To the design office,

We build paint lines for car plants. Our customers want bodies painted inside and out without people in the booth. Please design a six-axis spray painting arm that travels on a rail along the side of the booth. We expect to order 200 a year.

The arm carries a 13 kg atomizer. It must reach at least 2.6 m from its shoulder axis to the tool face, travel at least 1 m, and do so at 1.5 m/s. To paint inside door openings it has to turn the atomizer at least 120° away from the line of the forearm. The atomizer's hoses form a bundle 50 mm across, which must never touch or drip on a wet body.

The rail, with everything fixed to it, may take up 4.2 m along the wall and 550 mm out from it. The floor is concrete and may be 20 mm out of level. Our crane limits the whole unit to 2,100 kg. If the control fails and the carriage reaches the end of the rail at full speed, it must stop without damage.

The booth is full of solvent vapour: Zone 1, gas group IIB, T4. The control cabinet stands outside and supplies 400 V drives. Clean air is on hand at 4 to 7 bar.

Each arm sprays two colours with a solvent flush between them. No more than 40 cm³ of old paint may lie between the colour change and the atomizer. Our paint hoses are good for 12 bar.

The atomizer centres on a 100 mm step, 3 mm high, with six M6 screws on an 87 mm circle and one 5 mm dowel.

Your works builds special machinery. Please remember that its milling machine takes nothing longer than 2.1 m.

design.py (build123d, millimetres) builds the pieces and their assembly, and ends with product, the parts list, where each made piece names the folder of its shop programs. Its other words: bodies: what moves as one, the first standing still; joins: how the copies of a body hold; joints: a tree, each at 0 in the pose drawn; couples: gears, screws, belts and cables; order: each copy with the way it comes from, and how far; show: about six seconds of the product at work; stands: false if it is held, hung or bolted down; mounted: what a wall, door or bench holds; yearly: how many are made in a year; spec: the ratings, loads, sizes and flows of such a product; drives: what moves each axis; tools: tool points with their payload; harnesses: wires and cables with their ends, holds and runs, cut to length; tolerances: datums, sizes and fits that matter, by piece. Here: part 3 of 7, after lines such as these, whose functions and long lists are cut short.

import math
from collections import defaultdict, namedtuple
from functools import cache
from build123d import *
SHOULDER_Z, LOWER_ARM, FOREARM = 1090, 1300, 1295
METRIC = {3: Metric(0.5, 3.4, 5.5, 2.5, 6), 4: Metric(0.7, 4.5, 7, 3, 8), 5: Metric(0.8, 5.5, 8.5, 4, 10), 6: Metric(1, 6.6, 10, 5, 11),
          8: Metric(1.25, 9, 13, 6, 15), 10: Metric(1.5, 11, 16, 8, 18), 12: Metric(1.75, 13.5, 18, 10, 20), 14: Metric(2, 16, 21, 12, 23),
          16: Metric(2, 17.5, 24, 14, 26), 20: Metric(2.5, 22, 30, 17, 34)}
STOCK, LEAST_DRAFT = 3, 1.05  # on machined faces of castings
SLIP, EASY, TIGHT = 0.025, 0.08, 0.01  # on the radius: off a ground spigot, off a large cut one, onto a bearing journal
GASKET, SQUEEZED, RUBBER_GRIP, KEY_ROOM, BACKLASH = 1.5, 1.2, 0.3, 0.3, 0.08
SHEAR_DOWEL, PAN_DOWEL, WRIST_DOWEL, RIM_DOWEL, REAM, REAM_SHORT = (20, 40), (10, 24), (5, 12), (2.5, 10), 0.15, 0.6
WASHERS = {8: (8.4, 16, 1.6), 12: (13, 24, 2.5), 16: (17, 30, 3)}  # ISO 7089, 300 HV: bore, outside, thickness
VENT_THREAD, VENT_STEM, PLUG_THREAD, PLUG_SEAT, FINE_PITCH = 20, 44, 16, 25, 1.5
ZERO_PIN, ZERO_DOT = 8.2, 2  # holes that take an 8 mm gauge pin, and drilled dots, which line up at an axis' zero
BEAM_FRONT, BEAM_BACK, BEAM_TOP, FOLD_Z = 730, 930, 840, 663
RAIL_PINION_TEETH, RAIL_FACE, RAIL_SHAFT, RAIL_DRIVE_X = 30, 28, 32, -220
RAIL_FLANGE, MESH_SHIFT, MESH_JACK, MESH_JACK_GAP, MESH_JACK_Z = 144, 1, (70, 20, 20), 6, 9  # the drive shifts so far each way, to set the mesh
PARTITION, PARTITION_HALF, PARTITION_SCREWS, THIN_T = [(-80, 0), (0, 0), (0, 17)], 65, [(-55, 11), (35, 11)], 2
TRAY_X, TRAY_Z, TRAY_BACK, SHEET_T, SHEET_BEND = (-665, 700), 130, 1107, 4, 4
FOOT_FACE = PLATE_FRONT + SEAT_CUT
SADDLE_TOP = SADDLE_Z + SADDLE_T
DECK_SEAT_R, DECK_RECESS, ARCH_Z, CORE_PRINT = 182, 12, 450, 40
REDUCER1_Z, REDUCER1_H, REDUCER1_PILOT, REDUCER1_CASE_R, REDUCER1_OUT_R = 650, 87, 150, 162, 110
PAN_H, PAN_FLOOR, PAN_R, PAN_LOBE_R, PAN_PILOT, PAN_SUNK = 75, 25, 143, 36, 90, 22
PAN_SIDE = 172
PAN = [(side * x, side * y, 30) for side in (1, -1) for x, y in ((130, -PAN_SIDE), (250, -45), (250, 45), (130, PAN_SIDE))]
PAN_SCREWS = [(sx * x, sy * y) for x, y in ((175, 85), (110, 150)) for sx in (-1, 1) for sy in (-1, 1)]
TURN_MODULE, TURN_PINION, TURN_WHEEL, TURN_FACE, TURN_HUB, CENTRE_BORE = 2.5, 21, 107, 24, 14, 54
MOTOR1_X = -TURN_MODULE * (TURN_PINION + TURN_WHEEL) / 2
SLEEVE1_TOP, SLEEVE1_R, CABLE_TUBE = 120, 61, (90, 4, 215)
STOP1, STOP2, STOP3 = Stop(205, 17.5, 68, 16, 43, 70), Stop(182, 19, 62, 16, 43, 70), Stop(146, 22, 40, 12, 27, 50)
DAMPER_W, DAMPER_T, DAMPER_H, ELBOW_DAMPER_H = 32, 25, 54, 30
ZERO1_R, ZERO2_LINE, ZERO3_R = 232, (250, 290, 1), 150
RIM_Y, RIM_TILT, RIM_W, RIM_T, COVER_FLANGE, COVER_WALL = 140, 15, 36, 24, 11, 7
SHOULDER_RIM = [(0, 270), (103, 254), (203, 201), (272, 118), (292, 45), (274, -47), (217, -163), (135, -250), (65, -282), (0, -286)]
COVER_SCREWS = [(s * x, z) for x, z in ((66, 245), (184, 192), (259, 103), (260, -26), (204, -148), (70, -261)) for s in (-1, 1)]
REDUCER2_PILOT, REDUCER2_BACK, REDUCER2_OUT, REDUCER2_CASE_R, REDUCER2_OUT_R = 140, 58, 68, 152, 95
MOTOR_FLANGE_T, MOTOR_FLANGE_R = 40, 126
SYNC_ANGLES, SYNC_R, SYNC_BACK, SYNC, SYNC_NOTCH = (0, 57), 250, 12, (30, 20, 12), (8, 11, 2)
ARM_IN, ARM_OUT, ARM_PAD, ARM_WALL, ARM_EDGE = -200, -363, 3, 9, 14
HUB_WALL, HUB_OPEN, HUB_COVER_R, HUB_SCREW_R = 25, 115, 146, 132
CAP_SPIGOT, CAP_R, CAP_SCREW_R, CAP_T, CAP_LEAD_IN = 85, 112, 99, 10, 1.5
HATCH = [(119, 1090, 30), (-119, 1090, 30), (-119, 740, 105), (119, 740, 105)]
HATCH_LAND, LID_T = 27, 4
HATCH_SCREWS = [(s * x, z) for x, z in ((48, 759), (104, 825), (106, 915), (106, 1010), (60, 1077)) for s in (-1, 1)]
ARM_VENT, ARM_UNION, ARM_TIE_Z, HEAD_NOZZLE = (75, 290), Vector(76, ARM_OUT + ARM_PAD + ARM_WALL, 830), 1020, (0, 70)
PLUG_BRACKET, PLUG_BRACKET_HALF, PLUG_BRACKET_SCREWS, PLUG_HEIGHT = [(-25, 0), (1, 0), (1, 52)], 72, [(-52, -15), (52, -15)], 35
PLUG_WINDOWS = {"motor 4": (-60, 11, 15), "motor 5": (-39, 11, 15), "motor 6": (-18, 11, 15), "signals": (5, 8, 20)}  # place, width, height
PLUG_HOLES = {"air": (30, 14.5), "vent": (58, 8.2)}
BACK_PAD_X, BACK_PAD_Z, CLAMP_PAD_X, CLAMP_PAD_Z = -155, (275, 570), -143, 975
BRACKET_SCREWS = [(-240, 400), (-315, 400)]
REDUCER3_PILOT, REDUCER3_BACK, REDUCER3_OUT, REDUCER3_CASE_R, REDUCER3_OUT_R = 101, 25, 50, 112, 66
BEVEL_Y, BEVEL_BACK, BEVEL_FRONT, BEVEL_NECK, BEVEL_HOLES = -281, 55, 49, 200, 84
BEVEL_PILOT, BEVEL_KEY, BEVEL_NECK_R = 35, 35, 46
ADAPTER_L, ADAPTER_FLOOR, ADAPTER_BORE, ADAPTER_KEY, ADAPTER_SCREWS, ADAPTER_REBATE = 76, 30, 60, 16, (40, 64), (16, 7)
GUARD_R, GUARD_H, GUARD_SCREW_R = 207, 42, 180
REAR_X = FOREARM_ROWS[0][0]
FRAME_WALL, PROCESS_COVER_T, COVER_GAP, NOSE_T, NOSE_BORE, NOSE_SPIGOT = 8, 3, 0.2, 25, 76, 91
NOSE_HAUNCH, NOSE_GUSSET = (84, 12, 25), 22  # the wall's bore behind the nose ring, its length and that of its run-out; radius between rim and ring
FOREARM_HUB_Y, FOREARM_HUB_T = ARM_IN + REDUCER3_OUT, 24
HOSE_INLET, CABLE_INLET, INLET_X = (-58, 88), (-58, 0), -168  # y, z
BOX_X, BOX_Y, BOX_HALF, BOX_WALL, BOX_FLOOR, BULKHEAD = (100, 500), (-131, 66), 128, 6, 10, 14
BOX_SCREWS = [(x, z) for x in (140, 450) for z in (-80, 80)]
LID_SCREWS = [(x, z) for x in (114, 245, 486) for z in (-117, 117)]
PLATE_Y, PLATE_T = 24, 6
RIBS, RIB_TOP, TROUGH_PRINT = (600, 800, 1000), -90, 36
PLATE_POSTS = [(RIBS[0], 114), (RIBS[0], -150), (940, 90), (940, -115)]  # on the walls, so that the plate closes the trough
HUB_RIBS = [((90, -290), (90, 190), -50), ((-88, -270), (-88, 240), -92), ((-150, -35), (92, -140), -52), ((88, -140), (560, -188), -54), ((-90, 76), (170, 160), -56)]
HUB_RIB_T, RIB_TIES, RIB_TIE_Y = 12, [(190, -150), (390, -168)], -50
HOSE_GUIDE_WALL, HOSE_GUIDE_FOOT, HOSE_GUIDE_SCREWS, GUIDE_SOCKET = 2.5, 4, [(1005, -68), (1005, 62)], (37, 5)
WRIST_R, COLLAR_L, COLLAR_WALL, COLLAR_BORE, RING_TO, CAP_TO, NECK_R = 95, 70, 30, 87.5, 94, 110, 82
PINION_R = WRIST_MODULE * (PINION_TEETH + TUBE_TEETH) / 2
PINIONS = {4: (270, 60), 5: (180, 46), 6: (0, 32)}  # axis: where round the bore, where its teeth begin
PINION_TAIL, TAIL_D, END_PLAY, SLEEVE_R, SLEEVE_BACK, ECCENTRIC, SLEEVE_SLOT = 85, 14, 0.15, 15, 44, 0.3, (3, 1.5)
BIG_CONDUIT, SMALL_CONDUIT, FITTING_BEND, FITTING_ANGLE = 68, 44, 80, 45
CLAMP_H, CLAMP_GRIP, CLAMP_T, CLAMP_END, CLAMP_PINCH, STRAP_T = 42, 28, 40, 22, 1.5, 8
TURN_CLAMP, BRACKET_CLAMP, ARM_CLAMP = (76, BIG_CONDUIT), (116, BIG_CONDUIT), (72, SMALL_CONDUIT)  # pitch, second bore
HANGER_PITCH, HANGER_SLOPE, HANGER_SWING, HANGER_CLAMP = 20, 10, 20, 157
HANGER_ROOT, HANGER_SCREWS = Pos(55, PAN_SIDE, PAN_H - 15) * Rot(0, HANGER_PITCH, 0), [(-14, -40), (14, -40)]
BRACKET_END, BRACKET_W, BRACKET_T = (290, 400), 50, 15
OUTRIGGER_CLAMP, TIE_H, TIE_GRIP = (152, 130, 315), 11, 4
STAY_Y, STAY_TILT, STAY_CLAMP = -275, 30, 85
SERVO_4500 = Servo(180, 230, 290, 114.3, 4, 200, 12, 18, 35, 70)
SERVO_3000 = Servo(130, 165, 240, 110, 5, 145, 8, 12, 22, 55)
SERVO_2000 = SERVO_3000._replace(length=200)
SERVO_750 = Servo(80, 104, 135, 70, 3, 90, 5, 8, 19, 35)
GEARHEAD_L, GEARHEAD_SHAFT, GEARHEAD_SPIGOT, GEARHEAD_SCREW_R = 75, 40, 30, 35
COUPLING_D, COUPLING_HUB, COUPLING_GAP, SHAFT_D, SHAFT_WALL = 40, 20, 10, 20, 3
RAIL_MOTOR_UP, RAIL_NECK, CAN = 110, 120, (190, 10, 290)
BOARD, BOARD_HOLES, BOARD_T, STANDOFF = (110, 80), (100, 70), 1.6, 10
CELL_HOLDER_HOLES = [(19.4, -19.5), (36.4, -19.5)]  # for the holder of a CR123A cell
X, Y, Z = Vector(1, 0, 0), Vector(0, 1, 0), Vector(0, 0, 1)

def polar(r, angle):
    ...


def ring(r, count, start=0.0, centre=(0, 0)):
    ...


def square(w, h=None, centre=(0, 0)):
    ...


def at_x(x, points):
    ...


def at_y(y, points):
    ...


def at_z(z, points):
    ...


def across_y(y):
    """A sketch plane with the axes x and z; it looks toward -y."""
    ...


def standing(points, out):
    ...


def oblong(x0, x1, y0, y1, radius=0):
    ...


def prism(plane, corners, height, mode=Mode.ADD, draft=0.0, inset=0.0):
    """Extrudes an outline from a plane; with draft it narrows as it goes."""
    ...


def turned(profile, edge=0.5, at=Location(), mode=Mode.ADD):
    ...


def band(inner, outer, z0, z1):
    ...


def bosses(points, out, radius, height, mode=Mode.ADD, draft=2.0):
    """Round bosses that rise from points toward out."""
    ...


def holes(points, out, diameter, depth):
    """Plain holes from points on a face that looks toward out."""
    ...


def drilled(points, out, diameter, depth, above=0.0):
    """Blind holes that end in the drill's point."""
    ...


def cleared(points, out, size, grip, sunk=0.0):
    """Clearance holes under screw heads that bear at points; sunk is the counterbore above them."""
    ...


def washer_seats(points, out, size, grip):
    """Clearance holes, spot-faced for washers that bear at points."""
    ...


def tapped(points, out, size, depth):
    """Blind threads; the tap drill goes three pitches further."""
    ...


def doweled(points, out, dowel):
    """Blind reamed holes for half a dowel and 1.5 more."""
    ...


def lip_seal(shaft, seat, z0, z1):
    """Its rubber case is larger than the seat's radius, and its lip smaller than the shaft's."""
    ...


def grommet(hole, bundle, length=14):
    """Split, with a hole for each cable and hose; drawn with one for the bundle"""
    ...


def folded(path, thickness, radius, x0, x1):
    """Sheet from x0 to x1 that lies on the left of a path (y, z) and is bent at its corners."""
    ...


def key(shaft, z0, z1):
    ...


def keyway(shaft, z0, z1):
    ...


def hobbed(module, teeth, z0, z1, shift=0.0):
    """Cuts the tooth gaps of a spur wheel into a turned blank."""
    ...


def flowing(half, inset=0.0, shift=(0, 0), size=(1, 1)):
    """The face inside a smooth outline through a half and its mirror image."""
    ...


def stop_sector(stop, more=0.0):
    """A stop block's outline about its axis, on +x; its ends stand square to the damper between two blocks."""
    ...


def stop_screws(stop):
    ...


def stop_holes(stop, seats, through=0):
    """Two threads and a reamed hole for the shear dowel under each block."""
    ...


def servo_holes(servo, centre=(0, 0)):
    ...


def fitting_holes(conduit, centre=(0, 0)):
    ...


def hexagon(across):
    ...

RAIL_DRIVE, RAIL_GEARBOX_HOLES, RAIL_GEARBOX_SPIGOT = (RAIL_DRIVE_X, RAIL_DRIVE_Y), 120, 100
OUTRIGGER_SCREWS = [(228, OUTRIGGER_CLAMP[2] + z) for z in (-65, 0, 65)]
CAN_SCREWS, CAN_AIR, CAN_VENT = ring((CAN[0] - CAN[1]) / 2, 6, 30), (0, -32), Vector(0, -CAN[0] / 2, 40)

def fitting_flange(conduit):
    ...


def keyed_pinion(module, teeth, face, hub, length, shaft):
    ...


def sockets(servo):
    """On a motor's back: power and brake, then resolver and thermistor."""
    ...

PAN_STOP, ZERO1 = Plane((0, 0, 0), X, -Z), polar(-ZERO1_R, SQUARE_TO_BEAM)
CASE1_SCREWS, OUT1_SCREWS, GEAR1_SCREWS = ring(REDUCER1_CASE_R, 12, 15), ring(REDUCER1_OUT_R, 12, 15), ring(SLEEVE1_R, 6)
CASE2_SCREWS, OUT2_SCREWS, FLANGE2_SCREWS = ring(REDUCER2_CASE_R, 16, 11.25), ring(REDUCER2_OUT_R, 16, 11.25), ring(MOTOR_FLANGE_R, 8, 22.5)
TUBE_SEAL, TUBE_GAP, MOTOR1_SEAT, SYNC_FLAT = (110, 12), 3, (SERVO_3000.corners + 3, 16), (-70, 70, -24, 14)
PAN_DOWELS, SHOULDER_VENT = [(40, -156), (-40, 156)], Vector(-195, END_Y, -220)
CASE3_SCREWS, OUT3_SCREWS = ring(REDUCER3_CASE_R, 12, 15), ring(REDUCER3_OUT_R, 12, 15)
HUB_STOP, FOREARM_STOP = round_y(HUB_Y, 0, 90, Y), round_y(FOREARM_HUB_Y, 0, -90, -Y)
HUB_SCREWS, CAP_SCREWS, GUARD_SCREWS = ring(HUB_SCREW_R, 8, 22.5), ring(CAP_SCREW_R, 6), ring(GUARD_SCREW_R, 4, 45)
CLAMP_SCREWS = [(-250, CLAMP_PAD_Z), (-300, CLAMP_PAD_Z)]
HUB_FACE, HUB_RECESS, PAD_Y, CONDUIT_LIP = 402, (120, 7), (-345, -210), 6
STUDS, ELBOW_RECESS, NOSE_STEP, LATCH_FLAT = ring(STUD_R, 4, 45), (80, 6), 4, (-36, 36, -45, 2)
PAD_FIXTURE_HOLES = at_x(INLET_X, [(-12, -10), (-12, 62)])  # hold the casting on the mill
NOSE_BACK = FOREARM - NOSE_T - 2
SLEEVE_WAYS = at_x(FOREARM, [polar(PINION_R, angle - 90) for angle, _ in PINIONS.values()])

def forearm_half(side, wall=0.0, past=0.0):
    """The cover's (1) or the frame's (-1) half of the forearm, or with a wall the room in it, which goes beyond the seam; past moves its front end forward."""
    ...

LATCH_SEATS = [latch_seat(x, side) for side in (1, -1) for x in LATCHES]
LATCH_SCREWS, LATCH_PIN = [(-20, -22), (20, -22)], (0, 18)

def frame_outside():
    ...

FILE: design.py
@cache
def frame_room():
    """The trough, less its ribs, posts and bosses"""
    floor = FOREARM_HUB_Y - 5
    with BuildPart() as room:
        add(forearm_half(-1, FRAME_WALL, past=-2), clean=False)
        bosses([(0, floor, 0)], Y, 92, FOREARM_HUB_T + 7, Mode.SUBTRACT, draft=10)
        bosses([(0, floor, ZERO3_R)], Y, 12, 28, Mode.SUBTRACT)
        prism(across_y(floor), oblong(-46, 46, -STOP3.radius - 20, -70, 12), -FOREARM_HUB_T - 5, Mode.SUBTRACT, draft=2)
        bosses(at_y(floor, BOX_SCREWS), Y, 15, BOX_Y[0] + STOCK - floor, Mode.SUBTRACT)
        for x in RIBS:
            prism(across_y(floor), oblong(x - 5, x + 5, -250, 250), floor - RIB_TOP, Mode.SUBTRACT, draft=1.5)
        for start, end, top in HUB_RIBS:
            a, b = at_y(floor, (start, end))
            prism(Plane(a, b - a, Y), oblong(0, (b - a).length, -HUB_RIB_T / 2, HUB_RIB_T / 2), top - floor, Mode.SUBTRACT, draft=1.1)
        bosses(at_y(floor, RIB_TIES), Y, 10, RIB_TIE_Y - floor, Mode.SUBTRACT, draft=1.1)
        for x, z in PLATE_POSTS:
            prism(across_y(floor), oblong(x - 9, x + 9, *sorted((z, 1.5 * z))), floor - 5, Mode.SUBTRACT, draft=1.1)
        prism(across_y(floor), oblong(INLET_X - 20, INLET_X + 27, CABLE_INLET[1] - 42, HOSE_INLET[1] + 70, 8), floor - 5, Mode.SUBTRACT, draft=1.1)
        for seat in LATCH_SEATS:
            prism(Plane(seat.location * across_y(floor).location), oblong(-30, 30, -22, 20, 6), floor - 5, Mode.SUBTRACT, draft=1.1)
        extrude(room.faces().sort_by(Axis.Y)[-1], amount=WRIST_R, dir=Y, clean=False)
        prism(Plane.XY.offset(-300), [(REAR_X, TROUGH_PRINT), (FOREARM - 70, TROUGH_PRINT), (FOREARM - 50, 2 * WRIST_R), (REAR_X, 2 * WRIST_R)], 600, Mode.SUBTRACT)
        bosses(at_y(-100, PLATE_POSTS), Y, 13, 100 + WRIST_R, Mode.SUBTRACT, draft=1.1)
        bore, length, run_out = NOSE_HAUNCH
        with BuildPart(mode=Mode.SUBTRACT):
            turned([(bore + run_out, -length - run_out), (140, -length - run_out), (140, 1), (bore, 1), (bore, -length)], 0, Pos(NOSE_BACK, 0, 0) * Rot(0, 90, 0))
    return room.part


@cache
def make_forearm_frame():
    with BuildPart() as piece:
        add(frame_outside(), clean=False)
        add(frame_room(), clean=False, mode=Mode.SUBTRACT)
        split(bisect_by=across_y(FOREARM_HUB_Y), keep=Keep.BOTTOM)
        holes([(0, FOREARM_HUB_Y, 0)], -Y, *ELBOW_RECESS)
        washer_seats(at_y(FOREARM_HUB_Y + FOREARM_HUB_T, OUT3_SCREWS), Y, 12, FOREARM_HUB_T)
        stop_holes(STOP3, [FOREARM_STOP], FOREARM_HUB_T + 1)
        holes([(0, FOREARM_HUB_Y, ZERO3_R)], -Y, ZERO_PIN, FOREARM_HUB_T + 1)
        holes(at_y(BOX_Y[0] + 5, BOX_SCREWS), Y, 32, 5)
        holes(at_y(BOX_Y[0], BOX_SCREWS), Y, 6, 20)
        holes(at_y(PLATE_Y + WRIST_R, PLATE_POSTS), Y, 24, WRIST_R)
        tapped(at_y(PLATE_Y, PLATE_POSTS), Y, 6, 13)
        tapped(at_y(RIB_TIE_Y, RIB_TIES), Y, 4, 8)
        # nose
        turned([(0, -NOSE_T - 5), (NOSE_BORE, -NOSE_T - 5), (NOSE_BORE, 0), (NOSE_SPIGOT - EASY, 0), (NOSE_SPIGOT - EASY, -NOSE_STEP), (100, -NOSE_STEP), (100, 5), (0, 5)],
               0, Pos(FOREARM, 0, 0) * Rot(0, 90, 0), Mode.SUBTRACT)
        tapped(at_x(FOREARM, STUDS), X, 8, 15)
        holes(SLEEVE_WAYS, X, 2 * SLEEVE_R + 2, NOSE_T + 5)
        # back and top
        split(bisect_by=Plane.YZ.offset(INLET_X))
        cleared(PAD_FIXTURE_HOLES, -X, 6, 28)
        for centre, conduit in ((HOSE_INLET, BIG_CONDUIT), (CABLE_INLET, SMALL_CONDUIT)):
            holes(at_x(INLET_X, [centre]), -X, conduit - CONDUIT_LIP, 28)
            tapped(at_x(INLET_X, fitting_holes(conduit, centre)), -X, 5, 12)
        for seat in LATCH_SEATS:
            prism(seat, oblong(*LATCH_FLAT), 4, Mode.SUBTRACT)
            tapped([seat.from_local_coords(p) for p in LATCH_SCREWS], seat.z_dir, 4, 9)
    return piece.part


@cache
def make_process_cover():
    """Of a permanently static-dissipative PP compound, under 1 gigaohm, which the latches' pins earth."""
    with BuildPart() as piece:
        add(forearm_half(1), clean=False)
        add(forearm_half(1, PROCESS_COVER_T, past=0.6), clean=False, mode=Mode.SUBTRACT)
        split(bisect_by=across_y(COVER_GAP), keep=Keep.BOTTOM)
        for seat in LATCH_SEATS:
            holes([seat.from_local_coords(LATCH_PIN)], seat.z_dir, 8.2, 14)
    return piece.part


# ======== Bought drives, to their catalogue sizes

def stator(servo):
    """Flange face on z = 0, shaft along z; brake and resolver lie in its back."""
    half, flat = servo.flange / 2, servo.circle / 2 - METRIC[servo.screw].head / 2 - 2
    cut = flat * math.sqrt(2) - half
    prism(Plane.XY, oblong(-half, half, -half, half), -servo.plate)
    turned(band(0, servo.corners / 2, -servo.plate, 0), 0, mode=Mode.INTERSECT)
    section = [(half, -cut), (half, cut), (cut, half), (-cut, half), (-half, cut), (-half, -cut), (-cut, -half), (cut, -half)]
    prism(Plane.XY.offset(-servo.plate), section, servo.plate - round(0.8 * servo.length))
    turned(band(0, min(half, flat) - 2, 6 - servo.length, -servo.plate), 2)
    turned(band(0, servo.spigot / 2 - SLIP, -1, servo.lip))
    bosses(at_z(6 - servo.length, sockets(servo)), -Z, servo.flange / 9, 6, draft=0)
    holes(at_z(-servo.length, sockets(servo)), -Z, servo.flange / 5.5, 5)
    bosses(at_z(6 - servo.length, sockets(servo)), -Z, servo.flange / 15, 6, draft=0)
    cleared(at_z(-servo.plate, servo_holes(servo)), -Z, servo.screw, servo.plate)
    turned(rotor_profile(servo, 0.05), 0, mode=Mode.SUBTRACT)


def rotor_profile(servo, gap=0.0):
    back, front, core, collar = round(-0.6 * servo.length) - gap, -2 * servo.plate + gap, round(0.26 * servo.flange) + gap, servo.shaft / 2 + 3 + gap
    return [(0, back), (core, back), (core, front), (collar, front), (collar, servo.lip + 1), (servo.shaft / 2 - TIGHT, servo.lip + 1),
            (servo.shaft / 2 - TIGHT, servo.reach), (0, servo.reach)]


def rotor(servo):
    turned(rotor_profile(servo))
    key(servo.shaft, servo.reach / 3, servo.reach - 3)


def input_sleeve(servo, radius, z0, z1):
    """The part of a gear unit that a motor's shaft is keyed into, in that motor's frame."""
    turned(band(0, radius, z0, z1))
    holes([(0, 0, z0)], -Z, servo.shaft, servo.reach + 2 - z0)
    keyway(servo.shaft, z0, servo.reach)


def motor_seat(servo, at, depth):
    """Recess and threads for a motor whose frame is at."""
    seat = Plane(at)
    holes([seat.origin], -seat.z_dir, servo.spigot, servo.lip + 2)
    tapped([seat.from_local_coords(p) for p in servo_holes(servo)], -seat.z_dir, servo.screw, depth)


@cache
def make_turn_stator():
    with BuildPart() as piece:
        stator(SERVO_3000)
    return piece.part


@cache
def make_turn_rotor():
    with BuildPart() as piece:
        rotor(SERVO_3000)
        tapped([(0, 0, SERVO_3000.reach)], Z, 8, 18)
    return piece.part


@cache
def make_shoulder_stator():
    with BuildPart() as piece:
        stator(SERVO_4500)
    return piece.part


@cache
def make_shoulder_rotor():
    with BuildPart() as piece:
        rotor(SERVO_4500)
    return piece.part


@cache
def make_servo_stator():
    with BuildPart() as piece:
        stator(SERVO_2000)
    return piece.part


@cache
def make_servo_rotor():
    with BuildPart() as piece:
        rotor(SERVO_2000)
    return piece.part


@cache
def make_wrist_stator():
    with BuildPart() as piece:
        stator(SERVO_750)
    return piece.part


@cache
def make_wrist_rotor():
    with BuildPart() as piece:
        rotor(SERVO_750)
    return piece.part


RAIL_MOTOR = Pos(RAIL_NECK, 0, RAIL_MOTOR_UP) * Rot(0, -90, 0)
RAIL_SHAFT_END = BEAM_TOP + 3 - SADDLE_TOP
ELBOW_MOTOR = Pos(0, BEVEL_NECK, 0) * Rot(90, 0, 0)
NECK_THREADS = [Vector(0, BEVEL_NECK - z, -BEVEL_NECK_R) for z in ADAPTER_SCREWS]

@cache
def make_rail_gearbox_case():
    with BuildPart() as piece:
        prism(Plane.XY, oblong(-RAIL_FLANGE / 2, RAIL_FLANGE / 2, -RAIL_FLANGE / 2, RAIL_FLANGE / 2, 10), 14)
        turned([(0, -6), (RAIL_GEARBOX_SPIGOT / 2 - SLIP, -6), (RAIL_GEARBOX_SPIGOT / 2 - SLIP, 1), (47, 1), (47, RAIL_MOTOR_UP - 45), (0, RAIL_MOTOR_UP - 45)])
        prism(Plane.XY.offset(RAIL_MOTOR_UP - 52), oblong(-52, 52, -52, 52, 14), 104)
        turned([(0, 0), (CAN[0] / 2, 0), (CAN[0] / 2, 22), (48, 22), (48, RAIL_NECK - 40), (0, RAIL_NECK - 40)], at=RAIL_MOTOR)
        motor_seat(SERVO_2000, RAIL_MOTOR, 15)
        cleared([(RAIL_MOTOR * Pos(*p, 22)).position for p in CAN_SCREWS], -X, 5, 22)
        with BuildSketch(), Locations(square(RAIL_GEARBOX_HOLES)):
            SlotCenterToCenter(2 * MESH_SHIFT, METRIC[10].clear, rotation=90)
        extrude(amount=14, mode=Mode.SUBTRACT)
        turned(band(0, 22.05, 0, RAIL_NECK), 0, RAIL_MOTOR, Mode.SUBTRACT)
        turned([(0, -6), (20.05, -6), (20.05, 19.95), (35.05, 19.95), (35.05, 50.05), (20.05, 50.05), (20.05, 140.05), (0, 140.05)], 0, mode=Mode.SUBTRACT)
    return piece.part


@cache
def make_rail_gearbox_output():
    end = RAIL_SHAFT_END
    with BuildPart() as piece:
        turned([(0, end + 0.5), (RAIL_SHAFT / 2 - TIGHT, end + 0.5), (RAIL_SHAFT / 2 - TIGHT, end + 40), (20, end + 40), (20, 20), (35, 20), (35, 50), (20, 50), (20, 140), (0, 140)])
        key(RAIL_SHAFT, end + 3, end + 37)
        tapped([(0, 0, end + 0.5)], -Z, 8, 18)
    return piece.part


@cache
def make_rail_gearbox_input():
    with BuildPart() as piece:
        input_sleeve(SERVO_2000, 22, 10, RAIL_NECK - 21)
    return piece.part


@cache
def make_turn_reducer_case():
    pilot = REDUCER1_PILOT - SLIP
    with BuildPart() as piece:
        turned([(131, -10), (pilot, -10), (pilot, 0), (173.5, 0), (173.5, 40), (pilot, 40), (pilot, 75), (131, 75), (131, 50), (138, 50), (138, 15), (131, 15)])
        tapped(at_z(0, CASE1_SCREWS), -Z, 12, 24)
    return piece.part


@cache
def make_turn_reducer_output():
    top, pilot = REDUCER1_H, PAN_PILOT - SLIP
    with BuildPart() as piece:
        turned([(70.05, -8), (130.95, -8), (130.95, 15.05), (137.95, 15.05), (137.95, 49.95), (130.95, 49.95), (130.95, top), (pilot, top), (pilot, top + 6), (70.05, top + 6)])
        tapped(at_z(top, OUT1_SCREWS), Z, 12, 24)
    return piece.part


@cache
def make_turn_reducer_input():
    with BuildPart() as piece:
        turned([(50, 0), (70, 0), (70, SLEEVE1_TOP), (CENTRE_BORE - SLIP, SLEEVE1_TOP), (CENTRE_BORE - SLIP, SLEEVE1_TOP + 5), (50, SLEEVE1_TOP + 5)])
        tapped(at_z(SLEEVE1_TOP, GEAR1_SCREWS), Z, 6, 14)
    return piece.part


def cycloid_case(pilot, back, wall, flange, thick, front, bore):
    """Case of a solid cycloidal reducer, seat on z = 0, with the race of its main bearings and a recess in its back."""
    inner = pilot - 13
    turned([(bore, 4 - back), (0.7 * pilot, 4 - back), (0.7 * pilot, -back), (pilot - SLIP, -back), (pilot - SLIP, 0), (flange, 0), (flange, thick), (pilot, thick),
            (pilot, front), (inner, front), (inner, thick - 5), (inner + 5, thick - 5), (inner + 5, 5), (inner, 5), (inner, wall - back), (bore, wall - back)])


def cycloid_output(pilot, back, wall, thick, out, spigot, bore):
    inner = pilot - 13.05
    turned([(bore, wall - back + 1), (inner, wall - back + 1), (inner, 5.05), (inner + 5, 5.05), (inner + 5, thick - 5.05), (inner, thick - 5.05), (inner, out),
            (spigot - SLIP, out), (spigot - SLIP, out + 5), (0, out + 5), (0, 31), (bore, 31)])


@cache
def make_shoulder_reducer_case():
    with BuildPart() as piece:
        cycloid_case(REDUCER2_PILOT, REDUCER2_BACK, 30, 162.5, 40, 58, 30.05)
        cleared(at_z(40, CASE2_SCREWS), Z, 12, 40)
        tapped(at_z(-REDUCER2_BACK, FLANGE2_SCREWS), -Z, 10, 20)
    return piece.part


@cache
def make_shoulder_reducer_output():
    with BuildPart() as piece:
        cycloid_output(REDUCER2_PILOT, REDUCER2_BACK, 30, 40, REDUCER2_OUT, HUB_RECESS[0] / 2, 30.05)
        tapped(at_z(REDUCER2_OUT, OUT2_SCREWS), Z, 16, 30)
    return piece.part


@cache
def make_shoulder_reducer_input():
    with BuildPart() as piece:
        input_sleeve(SERVO_4500, 30, 15, REDUCER2_BACK + MOTOR_FLANGE_T + 30)
    return piece.part


@cache
def make_elbow_reducer_case():
    with BuildPart() as piece:
        cycloid_case(REDUCER3_PILOT, REDUCER3_BACK, 14, 122, 28, 42, 18.05)
        turned(band(23, BEVEL_PILOT - SLIP, BEVEL_Y + BEVEL_FRONT - ARM_IN - 6, 5 - REDUCER3_BACK), 1)  # centres the bevel gearbox
        cleared(at_z(28, CASE3_SCREWS), Z, 10, 28)
    return piece.part


@cache
def make_elbow_reducer_output():
    with BuildPart() as piece:
        cycloid_output(REDUCER3_PILOT, REDUCER3_BACK, 14, 28, REDUCER3_OUT, ELBOW_RECESS[0] / 2, 18.05)
        tapped(at_z(REDUCER3_OUT, OUT3_SCREWS), Z, 12, 25)
    return piece.part


@cache
def make_elbow_reducer_input():
    with BuildPart() as piece:
        turned([(0, -66), (11 - TIGHT, -66), (11 - TIGHT, -26), (18, -26), (18, 30), (0, 30)])
        key(22, -63, -33)
    return piece.part


@cache
def make_bevel_gearbox_case():
    with BuildPart() as piece:
        prism(Plane.XY.offset(-BEVEL_BACK), oblong(-55, 55, -55, 55, 8), BEVEL_BACK + BEVEL_FRONT)
        turned(band(0, BEVEL_NECK_R - SLIP, ADAPTER_FLOOR, BEVEL_NECK - 50), 1, ELBOW_MOTOR)
        tapped(NECK_THREADS, -Z, 8, 17)
        tapped(at_z(-BEVEL_BACK, square(BEVEL_HOLES)), -Z, 8, 18)
        turned(band(0, 22.05, 0, BEVEL_NECK), 0, ELBOW_MOTOR, Mode.SUBTRACT)
        turned([(0, -45.05), (35.05, -45.05), (35.05, -29.95), (22.05, -29.95), (22.05, BEVEL_FRONT - 7), (BEVEL_PILOT, BEVEL_FRONT - 7), (BEVEL_PILOT, BEVEL_FRONT - 1),
                (BEVEL_PILOT + 1, BEVEL_FRONT), (0, BEVEL_FRONT)], 0, mode=Mode.SUBTRACT)
        holes([(-55, 0, BEVEL_KEY)], -X, 8, 40)  # for the key of the output's clamp hub
    return piece.part


@cache
def make_bevel_gearbox_output():
    with BuildPart() as piece:
        turned([(0, -45), (35, -45), (35, -30), (22, -30), (22, BEVEL_FRONT), (11, BEVEL_FRONT), (11, 10), (0, 10)])
        keyway(22, 12, BEVEL_FRONT)
    return piece.part


@cache
def make_bevel_gearbox_input():
    with BuildPart() as piece:
        input_sleeve(SERVO_2000, 22, 10, BEVEL_NECK - 23)
    return piece.part


GEARHEAD_SCREWS = ring(GEARHEAD_SCREW_R, 4)


@cache
def make_gearhead_case():
    half = SERVO_750.flange / 2
    with BuildPart() as piece:
        prism(Plane.XY.offset(-GEARHEAD_L), oblong(-half, half, -half, half, 12), 22)
        turned([(0, 1 - GEARHEAD_L), (half - 0.5, 1 - GEARHEAD_L), (half - 0.5, 0), (GEARHEAD_SPIGOT - SLIP, 0), (GEARHEAD_SPIGOT - SLIP, 3), (0, 3)])
        motor_seat(SERVO_750, Pos(0, 0, -GEARHEAD_L), 14)
        tapped(at_z(0, GEARHEAD_SCREWS), Z, 6, 13)
        turned([(0, -GEARHEAD_L), (16.05, -GEARHEAD_L), (16.05, -33.05), (26.05, -33.05), (26.05, -14.95), (12.55, -14.95), (12.55, 3), (0, 3)], 0, mode=Mode.SUBTRACT)
    return piece.part


@cache
def make_gearhead_output():
    with BuildPart() as piece:
        turned([(0, -33), (26, -33), (26, -15), (12.5, -15), (12.5, 4), (SHAFT_D / 2, 4), (SHAFT_D / 2, GEARHEAD_SHAFT), (0, GEARHEAD_SHAFT)])
    return piece.part


@cache
def make_gearhead_input():
    with BuildPart() as piece:
        input_sleeve(SERVO_750, 16, 6, GEARHEAD_L - 34)
    return piece.part


def coupling(bore):
    """A backlash-free jaw coupling with two clamping hubs; the drive shaft enters at z = 0."""
    r, near, far, length = COUPLING_D / 2, COUPLING_HUB, COUPLING_HUB + COUPLING_GAP, 2 * COUPLING_HUB + COUPLING_GAP
    turned([(SHAFT_D / 2, 0), (r, 0), (r, near), (r - 1, near), (r - 1, far), (r, far), (r, length), (bore / 2, length),
            *([(bore / 2, far), (SHAFT_D / 2, far)] if bore < SHAFT_D else [])])


@cache
def make_motor_coupling():
    with BuildPart() as piece:
        coupling(SHAFT_D)
    return piece.part


@cache
def make_wrist_coupling():
    with BuildPart() as piece:
        coupling(TAIL_D)
    return piece.part


# ======== Made pieces of axes 1 to 3

SHELF_SCREWS, SHELF_BOARD = [(112, -20), (112, 20)], (170, 0)
BOX_BOARD, BOX_GLAND = (165, -5), (-25, 0)
SHELF_NOZZLE, BOX_NOZZLE, BOX_VENT = (185, 72), (240, -5), Vector(BOX_X[1], 50, -86)
PAN_PLUGS = at_y(-PAN_SIDE, [(0, PAN_FLOOR + 6), (0, PAN_H - 12)])
SHELF_TIE, LID_TIES, PROCESS_TIES = (0, -150), [(300, 60), (400, -30)], [(790, -66)]


@cache
def make_gear_pan():
    """Carries the shoulder on the first reducer and holds the grease of the spur stage, which is changed through two plugs."""
    with BuildPart() as piece:
        prism(Plane.XY, PAN, PAN_H)
        holes([(0, 0, PAN_H)], Z, 2 * PAN_R, PAN_H - PAN_FLOOR)
        holes([(MOTOR1_X, 0, PAN_H)], Z, 2 * PAN_LOBE_R, PAN_H - PAN_FLOOR)
        holes([(0, 0, PAN_H)], Z, 2 * PAN_PILOT, PAN_H)
        cleared(at_z(PAN_FLOOR, OUT1_SCREWS), Z, 12, PAN_FLOOR)
        cleared(at_z(PAN_SUNK, PAN_SCREWS), -Z, 12, PAN_H)
        holes(at_z(0, PAN_SCREWS), -Z, WASHERS[12][1] + 2, PAN_SUNK)
        stop_holes(STOP1, [PAN_STOP])
        drilled([(-ZERO1_R, 0, 0)], -Z, ZERO_PIN, 12)
        doweled(at_z(PAN_H, PAN_DOWELS), Z, PAN_DOWEL)
        holes(PAN_PLUGS, -Y, 8, 11)
        holes(PAN_PLUGS, -Y, 6.75, PAN_SIDE - PAN_R + 1)
        tapped([(HANGER_ROOT * Pos(p)).position for p in at_y(0, HANGER_SCREWS)], Y, 8, 16)
    return piece.part


@cache
def make_centre_gear():
    tip, top = TURN_MODULE * (TURN_WHEEL / 2 + 1), TURN_HUB + TURN_FACE
    with BuildPart() as piece:
        turned([(CENTRE_BORE, 0), (80, 0), (80, TURN_HUB), (tip, TURN_HUB), (tip, top), (118, top), (118, 25), (CENTRE_BORE, 25)])
        hobbed(TURN_MODULE, TURN_WHEEL, TURN_HUB, top)
        cleared(at_z(25, GEAR1_SCREWS), Z, 6, 25)
    return piece.part


@cache
def make_turn_pinion():
    with BuildPart() as piece:
        keyed_pinion(TURN_MODULE, TURN_PINION, TURN_FACE + 2, 20, SERVO_3000.reach - SERVO_3000.lip - 0.5, SERVO_3000.shaft)
    return piece.part


@cache
def make_cable_tube():
    diameter, wall, length = CABLE_TUBE
    with BuildPart() as piece:
        turned(band(diameter / 2 - wall, diameter / 2 + 4 * TIGHT, 0, length), 1)
    return piece.part


@cache
def make_tube_seal():
    with BuildPart() as piece:
        lip_seal(CABLE_TUBE[0] / 2, TUBE_SEAL[0] / 2, 0, TUBE_SEAL[1])
    return piece.part


@cache
def make_floor_grommet():
    """Grips and seals the cables at the foot of the cable tube; above it they twist with axis 1, in purged air."""
    with BuildPart() as piece:
        grommet(CABLE_TUBE[0] - 2 * CABLE_TUBE[1], 23, 20)
    return piece.part


@cache
def make_inlet_grommet():
    with BuildPart() as piece:
        grommet(BIG_CONDUIT - CONDUIT_LIP, 28, 20)
    return piece.part


@cache
def make_outlet_grommet():
    with BuildPart() as piece:
        grommet(SMALL_CONDUIT - CONDUIT_LIP, 23)
    return piece.part


def stop_block(stop):
    """The dowel takes the blow, and the two screws its tipping moment"""
    extrude(stop_sector(stop), amount=stop.high)
    cleared(at_z(stop.grip, stop_screws(stop)), Z, stop.screw, stop.grip, sunk=stop.high)
    doweled([(stop.radius, 0, 0)], -Z, SHEAR_DOWEL)


@cache
def make_stop_block():
    with BuildPart() as piece:
        stop_block(STOP1)
    return piece.part


@cache
def make_shoulder_stop_block():
    with BuildPart() as piece:
        stop_block(STOP2)
    return piece.part


@cache
def make_elbow_stop_block():
    with BuildPart() as piece:
        stop_block(STOP3)
    return piece.part


@cache
def make_damper(high):
    """Bonded to each end of a moving stop block, and renewed after a crash"""
    with BuildPart() as piece:
        prism(Plane.XY, oblong(-DAMPER_W / 2, DAMPER_W / 2, -DAMPER_T / 2, DAMPER_T / 2), -high)
    return piece.part


@cache
def make_motor_flange():
    """Centres motor 2 on its reducer; the motor's face is z = 0"""
    recess, spigot, thick = SERVO_4500.spigot / 2, 0.7 * REDUCER2_PILOT - SLIP, MOTOR_FLANGE_T
    with BuildPart() as piece:
        turned([(recess, 0), (REDUCER2_PILOT - 1, 0), (REDUCER2_PILOT - 1, thick), (spigot, thick), (spigot, thick + 3), (40, thick + 3), (40, thick - 7), (36, thick - 7), (36, 6), (recess, 6)])
        cleared(at_z(11, FLANGE2_SCREWS), -Z, 10, thick, sunk=11)
        tapped(at_z(0, servo_holes(SERVO_4500)), -Z, 12, 26)
        tapped(at_z(0, SHELF_SCREWS), -Z, 6, 15)
        holes([(0, REDUCER2_PILOT, 23)], Y, 13, REDUCER2_PILOT - 30)  # for the key of the reducer's clamp hub
    return piece.part


@cache
def make_input_seal():
    with BuildPart() as piece:
        lip_seal(30, 40, 0, 8)
    return piece.part


@cache
def make_board_shelf():
    with BuildPart() as piece:
        prism(Plane.XY, [(98, -110, 15), (-25, -130, 5), (-25, -170, 5), (130, -170, 30), (213, -58, 5), (213, 90, 5), (160, 90, 5), (98, 34, 5)], SHEET_T)
        holes(at_z(SHEET_T, [SHELF_TIE]), Z, 4, SHEET_T)
        holes(at_z(SHEET_T, [SHELF_NOZZLE]), Z, 6, SHEET_T)
        cleared(at_z(SHEET_T, SHELF_SCREWS), Z, 6, SHEET_T)
        holes(at_z(SHEET_T, square(*BOARD_HOLES[::-1], SHELF_BOARD)), Z, 3, SHEET_T)
    return piece.part


@cache
def make_measuring_board():
    with BuildPart() as piece:
        prism(Plane.XY, oblong(-BOARD[0] / 2, BOARD[0] / 2, -BOARD[1] / 2, BOARD[1] / 2), BOARD_T)
        holes(at_z(BOARD_T, square(*BOARD_HOLES)), Z, 3.2, BOARD_T)
        holes(at_z(BOARD_T, CELL_HOLDER_HOLES), Z, 3.2, BOARD_T)
    return piece.part


@cache
def make_board_spacer():
    with BuildPart() as piece:
        prism(Plane.XY, hexagon(5.5), STANDOFF)
        turned(band(0, 1.5, -6, 1), 0.3)
        holes([(0, 0, STANDOFF)], Z, 3, 7.5)
    return piece.part


@cache
def make_cover_gasket():
    with BuildPart() as piece:
        extrude(Face(flowing(SHOULDER_RIM, 1).outer_wire(), [flowing(SHOULDER_RIM, RIM_W + 3).outer_wire()]), amount=GASKET, dir=Z, clean=False)
        cleared(at_z(GASKET, COVER_SCREWS), Z, 8, GASKET)
    return piece.part


@cache
def make_sync_mark():
    """Its notch lines up with the line on the lower arm: the upper one at axis 2's zero, the other as a check with the arm forward."""
    w, d, h = SYNC
    with BuildPart() as piece:
        prism(Plane.XY, oblong(-w / 2, w / 2, -d / 2, d / 2), h)
        cleared([(0, 0, h)], Z, 5, h)
        prism(Plane.XY.offset(h), oblong(*SYNC_NOTCH[:2], -d, d), -SYNC_NOTCH[2], Mode.SUBTRACT)
    return piece.part


def hatch(thickness):
    prism(Plane.XY, HATCH, thickness)
    cleared(at_z(thickness, HATCH_SCREWS), Z, 6, thickness)


@cache
def make_motor_hatch():
    with BuildPart() as piece:
        hatch(LID_T)
    return piece.part


@cache
def make_hatch_gasket():
    with BuildPart() as piece:
        hatch(GASKET)
        prism(Plane.XY, HATCH, GASKET, Mode.SUBTRACT, inset=HATCH_LAND)
    return piece.part


def hub_lid(thickness, bore):
    turned(band(bore, HUB_COVER_R, 0, thickness), 0)
    cleared(at_z(thickness, HUB_SCREWS), Z, 6, thickness)


@cache
def make_hub_cover():
    with BuildPart() as piece:
        hub_lid(LID_T, 0)
    return piece.part


@cache
def make_hub_gasket():
    with BuildPart() as piece:
        hub_lid(GASKET, HUB_OPEN)
    return piece.part


CAP_DEEP, CAP_RING = BEVEL_Y - BEVEL_BACK - ARM_OUT, (165, 3)  # O-ring to ISO 3601
CAP_GROOVE = (CAP_SPIGOT - 0.8 * CAP_RING[1], CAP_SPIGOT - EASY, -11, -7)


@cache
def make_elbow_cap():
    """Closes the arm's head, and carries the bevel gearbox and the purge nozzle, whose air sweeps the head and motor 3 on its way to the vent"""
    with BuildPart() as piece:
        turned([(0, -CAP_DEEP), (CAP_SPIGOT - EASY, -CAP_DEEP), (CAP_SPIGOT - EASY, 0), (CAP_R, 0), (CAP_R, CAP_T - 3), (CAP_R - 3, CAP_T), (0, CAP_T)], 1)
        turned(band(*CAP_GROOVE), 0, mode=Mode.SUBTRACT)
        cleared(at_z(CAP_T, CAP_SCREWS), Z, 8, CAP_T)
        cleared(at_z(0, square(BEVEL_HOLES)), Z, 8, CAP_DEEP, sunk=CAP_T)
        tapped(at_z(-CAP_DEEP, [HEAD_NOZZLE]), -Z, 6, 8)
    return piece.part


@cache
def make_plug_bracket():
    """Behind the hub cover: here the forearm's harness parts from the base's"""
    face = PLUG_BRACKET[-1][0]
    with BuildPart() as piece:
        folded(PLUG_BRACKET, THIN_T, THIN_T, -PLUG_BRACKET_HALF, PLUG_BRACKET_HALF)
        cleared(at_z(THIN_T, PLUG_BRACKET_SCREWS), Z, 5, THIN_T)
        for x, w, h in PLUG_WINDOWS.values():
            prism(across_y(face), oblong(x - w / 2, x + w / 2, PLUG_HEIGHT - h / 2, PLUG_HEIGHT + h / 2, 0.5), THIN_T, Mode.SUBTRACT)
        for x, d in PLUG_HOLES.values():
            holes([(x, face, PLUG_HEIGHT)], Y, d, THIN_T)
    return piece.part


@cache
def make_cap_ring():
    with BuildPart() as piece:
        Torus(sum(CAP_RING) / 2, CAP_RING[1] / 2)
    return piece.part


@cache
def make_motor_adapter():
    """Motor 3 is screwed to it on the bench. It slides over the bevel gearbox's neck, and is screwed to that from outside the arm"""
    half = SERVO_2000.flange / 2
    with BuildPart() as piece:
        prism(Plane.XY, oblong(-half, half, -half, half), ADAPTER_L)
        holes([(0, 0, 0)], -Z, SERVO_2000.spigot, SERVO_2000.lip + 2)
        holes([(0, 0, 0)], -Z, ADAPTER_BORE, ADAPTER_L)
        holes([(0, 0, ADAPTER_L)], Z, 2 * BEVEL_NECK_R, ADAPTER_L - ADAPTER_FLOOR)
        bosses([(0, 0, ADAPTER_L)], -Z, BEVEL_NECK_R + CAP_LEAD_IN, 2 * CAP_LEAD_IN, Mode.SUBTRACT, draft=45)
        prism(Plane.XY.offset(ADAPTER_L), oblong(-half, half, half - ADAPTER_REBATE[0], half), -ADAPTER_REBATE[1], Mode.SUBTRACT)  # clears the reducer's boss
        tapped(at_z(0, servo_holes(SERVO_2000)), -Z, 8, 20)
        cleared(at_y(9 - half, [(0, z) for z in ADAPTER_SCREWS]), -Y, 8, 12, sunk=9)
        holes([(0, -half, ADAPTER_KEY)], -Y, 9, half - 20)  # for the key of the input's clamp hub
    return piece.part


def guard_profile(stock=0.0):
    return [(GUARD_SCREW_R - 11, -stock), (GUARD_R, -stock), (GUARD_R - 1, GUARD_H - 4), (GUARD_R - 4, GUARD_H), (GUARD_R - 9, GUARD_H), (GUARD_R - 11, 12),
            (GUARD_R - 15, 8), (GUARD_SCREW_R - 10.5, 8)]


@cache
def make_elbow_guard():
    """The blue ring that keeps hoses and fingers from the elbow's stops."""
    with BuildPart() as piece:
        turned(guard_profile(STOCK), 0)
        split(bisect_by=Plane.XY)
        cleared(at_z(6, GUARD_SCREWS), Z, 6, 6, sunk=3)
    return piece.part


# ======== Conduit fittings, clamps and their brackets

BENT_MOUTH = Pos(0, FITTING_BEND, 6) * Rot(-FITTING_ANGLE, 0, 0) * Pos(0, -FITTING_BEND, 0)


def conduit_fitting(conduit):
    fitting_flange(conduit)
    turned([(0, 1), (conduit / 2 - 1, 1), (conduit / 2 - 1, 14), (conduit / 2 + 4, 14), (conduit / 2 + 4, 45), (conduit / 2, 45), (conduit / 2, 20), (0, 20)], 1)
    holes([(0, 0, 20)], Z, conduit - 8, 20)


@cache
def make_large_fitting():
    with BuildPart() as piece:
        conduit_fitting(BIG_CONDUIT)
    return piece.part


@cache
def make_small_fitting():
    with BuildPart() as piece:
        conduit_fitting(SMALL_CONDUIT)
    return piece.part


def bent_fitting(conduit):
    fitting_flange(conduit)
    revolve(Plane.XY.offset(6) * Face(Wire.make_circle(conduit / 2 - 1), [Wire.make_circle(conduit / 2 - 4)]), Axis((0, FITTING_BEND, 6), -X), FITTING_ANGLE)
    turned([(conduit / 2 - 4, 0), (conduit / 2 + 4, 0), (conduit / 2 + 4, 31), (conduit / 2, 31), (conduit / 2, 6), (conduit / 2 - 4, 6)], 0, BENT_MOUTH)
    holes([(0, 0, 6)], Z, conduit - 8, 6)


@cache
def make_large_bent_fitting():
    with BuildPart() as piece:
        bent_fitting(BIG_CONDUIT)
    return piece.part


@cache
def make_small_bent_fitting():
    with BuildPart() as piece:
        bent_fitting(SMALL_CONDUIT)
    return piece.part


def clamp_screws(pitch, second):
    return [(-(pitch + BIG_CONDUIT + CLAMP_END) / 2, 0), ((pitch + second + CLAMP_END) / 2, 0)]


def clamp_half(pitch, second):
    """Split on z = 0; the conduits run along y."""
    (x0, _), (x1, _) = clamp_screws(pitch, second)
    prism(Plane.XY, oblong(x0 - CLAMP_END / 2, x1 + CLAMP_END / 2, -CLAMP_T / 2, CLAMP_T / 2), CLAMP_H)
    holes([(-pitch / 2, CLAMP_T / 2, 0)], Y, BIG_CONDUIT - CLAMP_PINCH, CLAMP_T)
    holes([(pitch / 2, CLAMP_T / 2, 0)], Y, second - CLAMP_PINCH, CLAMP_T)
    holes(at_z(CLAMP_H, clamp_screws(pitch, second)), Z, WASHERS[8][1] + 1, CLAMP_H - CLAMP_GRIP)
    cleared(at_z(CLAMP_GRIP, clamp_screws(pitch, second)), Z, 8, CLAMP_GRIP)


@cache
def make_shoulder_clamp_half():
    with BuildPart() as piece:
        clamp_half(*TURN_CLAMP)
    return piece.part


@cache
def make_bracket_clamp_half():
    with BuildPart() as piece:
        clamp_half(*BRACKET_CLAMP)
    return piece.part


@cache
def make_arm_clamp_half():
    with BuildPart() as piece:
        clamp_half(*ARM_CLAMP)
    return piece.part


STRAP_BEND = 12
HANGER_WAY, STAY_WAY, STAY_KNEE = Vector(0, *polar(1, -HANGER_SLOPE)), Vector(0, *polar(1, -STAY_TILT)), Vector(STAY_Y, CLAMP_PAD_Z + 25, CLAMP_PAD_X - STRAP_T)
HANGER_KNEE = Vector(0, STRAP_T, -7)
HANGER = [(p.Y, p.Z) for p in (HANGER_KNEE - Z * 49, HANGER_KNEE, HANGER_KNEE + HANGER_WAY * (HANGER_CLAMP + 92))]
HANGER_SEAT = Plane(Plane(HANGER_KNEE + HANGER_WAY * HANGER_CLAMP, -HANGER_WAY, HANGER_WAY.cross(X)).location * Rot(0, 0, HANGER_SWING))
STAY = [(p.Y, p.Z) for p in (STAY_KNEE - Y * 43, STAY_KNEE, STAY_KNEE + STAY_WAY * (STAY_CLAMP + 22))]
STAY_SEAT = Plane(STAY_KNEE + STAY_WAY * STAY_CLAMP, X, STAY_WAY.cross(X))
OUTRIGGER_WEB = OUTRIGGER_CLAMP[0] + CLAMP_H
OUTRIGGER = [(OUTRIGGER_WEB + STRAP_T, OUTRIGGER_CLAMP[1] - 25), (OUTRIGGER_WEB + STRAP_T, FOOT_FACE - STRAP_T), (246, FOOT_FACE - STRAP_T)]


@cache
def make_clamp_outrigger():
    """Holds the conduits' ends under the pedestal; its x points up."""
    (_, y, z), web = OUTRIGGER_CLAMP, OUTRIGGER_WEB
    with BuildPart() as piece:
        folded(OUTRIGGER, STRAP_T, STRAP_BEND, z - 96, z + 96)
        prism(across_y(web), oblong(z - 55, z + 55, y + 40, FOOT_FACE - 70, 30), -STRAP_T, Mode.SUBTRACT)
        holes(at_y(web, [(z + dz, y) for dz, _ in clamp_screws(*TURN_CLAMP)]), -Y, 8, STRAP_T)
        cleared(at_z(FOOT_FACE, [p[::-1] for p in OUTRIGGER_SCREWS]), Z, 8, STRAP_T)
    return piece.part


@cache
def make_tie_mount():
    """The bundle lies on it along y."""
    with BuildPart() as piece:
        prism(Plane.XY, oblong(-8, 8, -20, 20, 3), TIE_H)
        for y in (-12, 12):
            prism(Plane.XY.offset(TIE_GRIP), oblong(-8, 8, y - 4.5, y + 4.5), 4, Mode.SUBTRACT)
        cleared([(0, 0, TIE_GRIP)], Z, 4, TIE_GRIP, sunk=TIE_H)
    return piece.part


@cache
def make_clamp_hanger():
    with BuildPart() as piece:
        folded(HANGER, STRAP_T, STRAP_BEND, -42, 42)
        cleared(at_y(STRAP_T, HANGER_SCREWS), Y, 8, STRAP_T)
        holes([HANGER_SEAT.from_local_coords(p) for p in clamp_screws(*TURN_CLAMP)], HANGER_SEAT.z_dir, 8, STRAP_T)
    return piece.part


@cache
def make_hose_bracket():
    """Reaches out from the arm's back over the shoulder."""
    (y, z), half = BRACKET_END, BRACKET_W / 2
    reach = (BRACKET_CLAMP[0] + BIG_CONDUIT) / 2 + CLAMP_END
    side = [(BRACKET_SCREWS[1][0] - 14, half, 4), (y - CLAMP_T / 2, half, 8), (y - CLAMP_T / 2, reach, 3), (y + CLAMP_T / 2, reach, 3)]
    with BuildPart() as piece:
        prism(Plane.XY, [(a, z - b, r) for a, b, r in side] + [(a, z + b, r) for a, b, r in side[::-1]], -BRACKET_T)
        cleared(at_z(0, BRACKET_SCREWS), Z, 8, BRACKET_T)
        holes([(y, z + dz, 0) for dz, _ in clamp_screws(*BRACKET_CLAMP)], Z, 8, BRACKET_T)
    return piece.part


@cache
def make_clamp_stay():
    """Its x runs along the elbow's axis."""
    (x0, _), (x1, _) = clamp_screws(*ARM_CLAMP)
    with BuildPart() as piece:
        folded(STAY, STRAP_T, STRAP_BEND, STAY_Y + x0 - 13, STAY_Y + x1 + 13)
        cleared(at_z(CLAMP_PAD_X, CLAMP_SCREWS), Z, 8, STRAP_T)
        holes([STAY_SEAT.from_local_coords((x, 0)) for x in (x0, x1)], STAY_SEAT.z_dir, 8, STRAP_T)
    return piece.part


# ======== Inside the forearm

WRIST_DRIVES = {axis: Pos(BOX_X[1] - BULKHEAD, 0, 0) * Rot(0, 90, 0) * Pos(*polar(PINION_R, angle)) * Rot(0, 0, 45) for axis, (angle, _) in PINIONS.items()}
BOX = oblong(BOX_X[0], BOX_X[1], -BOX_HALF, BOX_HALF, 14)
GEARHEAD_SEAT_R, GROMMET_D = 41, 36
BOARD_POSTS = square(*BOARD_HOLES[::-1], BOX_BOARD)
SHAFT_X = (BOX_X[1] - BULKHEAD + GEARHEAD_SHAFT + COUPLING_GAP, FOREARM - PINION_TAIL - COUPLING_GAP)
VALVE_BLOCK, VALVE_BLOCK_AT, VALVE_BLOCK_SCREWS = (44, 116, 30), (745, 32), [(12, -28), (12, 28)]
VALVE_PORTS = (-42, -14, 14, 42)  # from the plugged end: air, solvent, two colours
VALVE_THROAT, VALVE_NOSE, VALVE_SEAT, CHAMBER_DEEP, CHAMBER_R = 4, 7, 30, 24, (12 - METRIC[12].pitch) / 2
PILOT_AT, PILOT_SCREWS, PILOT_WINDOW = (185, -30), square(96, 116), oblong(-40, 40, -50, 50, 5)
PILOT_PORTS, PORT_H = [13 * (k + 0.5) for k in range(-4, 4)], 15
PUMP_Y, PUMP_BORE, PUMP_MOTOR_L, PUMP_HEAD_L, PUMP_FLANGE_T, PUMP_SCREWS = 33, 46, 150, 62, 8, square(46)
PUMP_PORTS, PUMP_BLOCK, PUMP_BLOCK_SCREWS = [(12, 14), (-12, 14)], (-24, 34, 0, 28, 30), [(0, 5), (0, 23)]  # inlet, outlet; the block's sides and height
RELIEF_SEAT, SENSOR_L = 42, 40
OUTLETS_AT, OUTLET_SCREWS, OUTLET_PORTS = (935, -24), [(0, -43), (0, 43)], [14 * k for k in range(-2, 3)]
SWIVEL_AT, SWIVEL_L, SWIVEL_H = (948, 42), 40, 14


@cache
def box_outside():
    with BuildPart() as body:
        prism(across_y(BOX_Y[1] + STOCK), oblong(BOX_X[0] - 5.5, BOX_X[1] + 5.5, -BOX_HALF, BOX_HALF, 18), BOX_Y[1] - BOX_Y[0] + 2 * STOCK, draft=1.1)
        fillet(body.faces().sort_by(Axis.Y)[0].edges(), 13)
    return body.part

@cache
def box_room():
    deep = BOX_Y[1] - BOX_Y[0] + CORE_PRINT
    with BuildPart() as room:
        prism(across_y(BOX_Y[1] + CORE_PRINT), oblong(BOX_X[0] + BOX_WALL, BOX_X[1] - BULKHEAD, BOX_WALL - 1 - BOX_HALF, BOX_HALF - BOX_WALL + 1, 13), deep - BOX_FLOOR, draft=1.1)
        fillet(room.faces().sort_by(Axis.Y)[0].edges(), 6)
        for x, z in LID_SCREWS:
            bosses([(x, BOX_Y[0], z + math.copysign(4, z))], Y, 16, deep + 10, Mode.SUBTRACT, draft=1.1)
    return room.part


@cache
def make_motor_box():
    """The purged room of the three wrist motors, the pump's motor and the solenoids."""
    floor = BOX_Y[0] + BOX_FLOOR - 2
    with BuildPart() as piece:
        add(box_outside())
        add(box_room(), mode=Mode.SUBTRACT)
        prism(across_y(BOX_Y[1]), oblong(*BOX_X, -200, 200), BOX_Y[1] - BOX_Y[0], Mode.INTERSECT)
        for at in WRIST_DRIVES.values():
            turned([(0, -7), (GEARHEAD_SEAT_R, -7), (GEARHEAD_SEAT_R, 0), (GEARHEAD_SPIGOT, 0), (GEARHEAD_SPIGOT, BULKHEAD), (0, BULKHEAD)], 0, at, Mode.SUBTRACT)
            cleared([(at * Pos(*p, BULKHEAD)).position for p in GEARHEAD_SCREWS], X, 6, BULKHEAD)
        tapped(at_y(BOX_Y[1], LID_SCREWS), Y, 6, 13)
        holes(at_y(floor + 3, [*BOX_SCREWS, *BOARD_POSTS, BOX_NOZZLE]), Y, 18, 3)
        holes(at_y(floor, [BOX_NOZZLE]), Y, 6, BOX_FLOOR)
        cleared(at_y(floor, BOX_SCREWS), Y, 6, BOX_FLOOR)
        holes(at_y(floor, BOARD_POSTS), Y, 3, BOX_FLOOR)
        holes(at_x(BOX_X[0], [BOX_GLAND]), -X, GROMMET_D, 12)
        holes([BOX_VENT], X, VENT_THREAD, BULKHEAD + 5)
        holes([(BOX_X[1], PUMP_Y, 0)], X, PUMP_BORE, BULKHEAD + 4)
        holes(at_x(BOX_X[1], [(PUMP_Y + y, z) for y, z in PUMP_SCREWS]), X, 5, BULKHEAD + 4)
    return piece.part


@cache
def make_box_grommet():
    with BuildPart() as piece:
        grommet(GROMMET_D, 23)
    return piece.part


def box_lid(thickness):
    prism(Plane.XY, BOX, thickness)
    cleared(at_z(thickness, LID_SCREWS), Z, 6, thickness)


@cache
def make_box_lid():
    with BuildPart() as piece:
        box_lid(LID_T)
        holes(at_z(LID_T, [(x, -z) for x, z in LID_TIES]), Z, 4, LID_T)
        seat = Plane((PILOT_AT[0], -PILOT_AT[1], LID_T))
        prism(seat, PILOT_WINDOW, -LID_T, Mode.SUBTRACT)
        holes([seat.from_local_coords(p) for p in PILOT_SCREWS], Z, 4, LID_T)
    return piece.part


@cache
def make_box_gasket():
    with BuildPart() as piece:
        box_lid(GASKET)
        prism(Plane.XY, BOX, GASKET, Mode.SUBTRACT, inset=19)
    return piece.part


@cache
def make_drive_shaft():
    with BuildPart() as piece:
        turned(band(SHAFT_D / 2 - SHAFT_WALL, SHAFT_D / 2, 0, SHAFT_X[1] - SHAFT_X[0]), 0)
    return piece.part


def on_plate(centre, points):
    """Points of a unit that stands on the process plate, as x and z of the forearm."""
    return [(centre[0] + x, centre[1] - y) for x, y in points]


@cache
def make_process_plate():
    top = PLATE_Y + PLATE_T
    with BuildPart() as piece:
        prism(across_y(top), [(575, -164, 12), (1020, -118, 12), (1020, 94, 12), (940, 100), (800, 106), (575, 128, 12)], PLATE_T)
        cleared(at_y(top, PLATE_POSTS), Y, 6, PLATE_T)
        holes(at_y(top, PROCESS_TIES), Y, 4, PLATE_T)
        holes(at_y(top, [SWIVEL_AT]), Y, 6, PLATE_T)
        holes(at_y(top, on_plate(VALVE_BLOCK_AT, VALVE_BLOCK_SCREWS) + on_plate(OUTLETS_AT, OUTLET_SCREWS) + HOSE_GUIDE_SCREWS), Y, 5, PLATE_T)
    return piece.part


def valve_seats(points, seat):
    """For M12 cartridges in a face that looks along x: thread, chamber, and the bore for the nose."""
    for at in standing(points, X):
        turned([(0, -CHAMBER_DEEP - 0.6 * CHAMBER_R), (CHAMBER_R, -CHAMBER_DEEP), (CHAMBER_R, -13), (6, -13), (6, 0), (0, 0)], 0, at, Mode.SUBTRACT)
    drilled(points, X, VALVE_NOSE, seat + 1)


@cache
def make_valve_block():
    """Each valve's nose seals in a bore, and opens its inlet to the gallery, which leads to the pump. Air and solvent enter at the plugged end, and so flush past both colours."""
    w, length, high = VALVE_BLOCK
    with BuildPart() as piece:
        prism(Plane.XY, oblong(-w / 2, w / 2, -length / 2, length / 2), high)
        ways = [(y, high / 2) for y in VALVE_PORTS]
        holes(at_x(w / 2, ways), X, VALVE_THROAT, w)
        tapped(at_x(-w / 2, ways), -X, 6, 7)
        valve_seats(at_x(w / 2, ways), VALVE_SEAT)
        holes([(0, length / 2, high / 2)], Y, 5, length)
        for side in (-1, 1):
            holes([(0, side * length / 2, high / 2)], Y * side, 6, 8)
        cleared(at_z(high, VALVE_BLOCK_SCREWS), Z, 5, high)
    return piece.part


@cache
def make_colour_valve():
    """A cartridge with its own PTFE seat and O-rings. Its spring shuts the needle, and pilot air lifts it; drawn shut and in one"""
    nose = VALVE_NOSE / 2 - SLIP
    with BuildPart() as piece:
        turned([(0, -VALVE_SEAT), (nose, -VALVE_SEAT), (nose, -CHAMBER_DEEP), (2.75, -CHAMBER_DEEP), (2.75, -10), (6, -10), (6, 0), (12, 0), (12, 30), (4, 30), (4, 40), (0, 40)])
    return piece.part


@cache
def make_pump_block():
    """Lies on the pump's two ports. A cross bore joins them through the relief valve, whose seat and the sensor's face lie at the outlet's wall, where the flush reaches them."""
    x0, x1, y0, y1, high = PUMP_BLOCK
    cross = [(PUMP_PORTS[0][1], high / 2)]
    with BuildPart() as piece:
        prism(Plane.XY, oblong(x0, x1, y0, y1), high)
        holes(at_z(high, PUMP_PORTS), Z, 5, high)
        holes(at_z(high, PUMP_PORTS), Z, 6, 7)
        holes(at_x(x1, cross), X, VALVE_THROAT, x1 - x0)
        valve_seats(at_x(x1, cross), RELIEF_SEAT)
        tapped(at_x(x0, cross), -X, 8, 8)
        cleared(at_z(high, PUMP_BLOCK_SCREWS), Z, 4, high)
    return piece.part


@cache
def make_relief_valve():
    """At 10 bar the outlet's pressure lifts its needle, and the paint goes back to the pump's inlet. The needle is balanced and its spring vented, so that the inlet's pressure doesn't hold it shut; drawn shut and in one"""
    nose = VALVE_NOSE / 2 - SLIP
    with BuildPart() as piece:
        turned([(0, -RELIEF_SEAT), (nose, -RELIEF_SEAT), (nose, 6 - RELIEF_SEAT), (2.25, 6 - RELIEF_SEAT), (2.25, -10), (6, -10), (6, 0), (8, 0), (8, 28), (0, 28)])
        prism(Plane.XY, hexagon(19), 8)
        holes([(8, 0, 24)], X, 2, 8)  # the spring's vent
    return piece.part
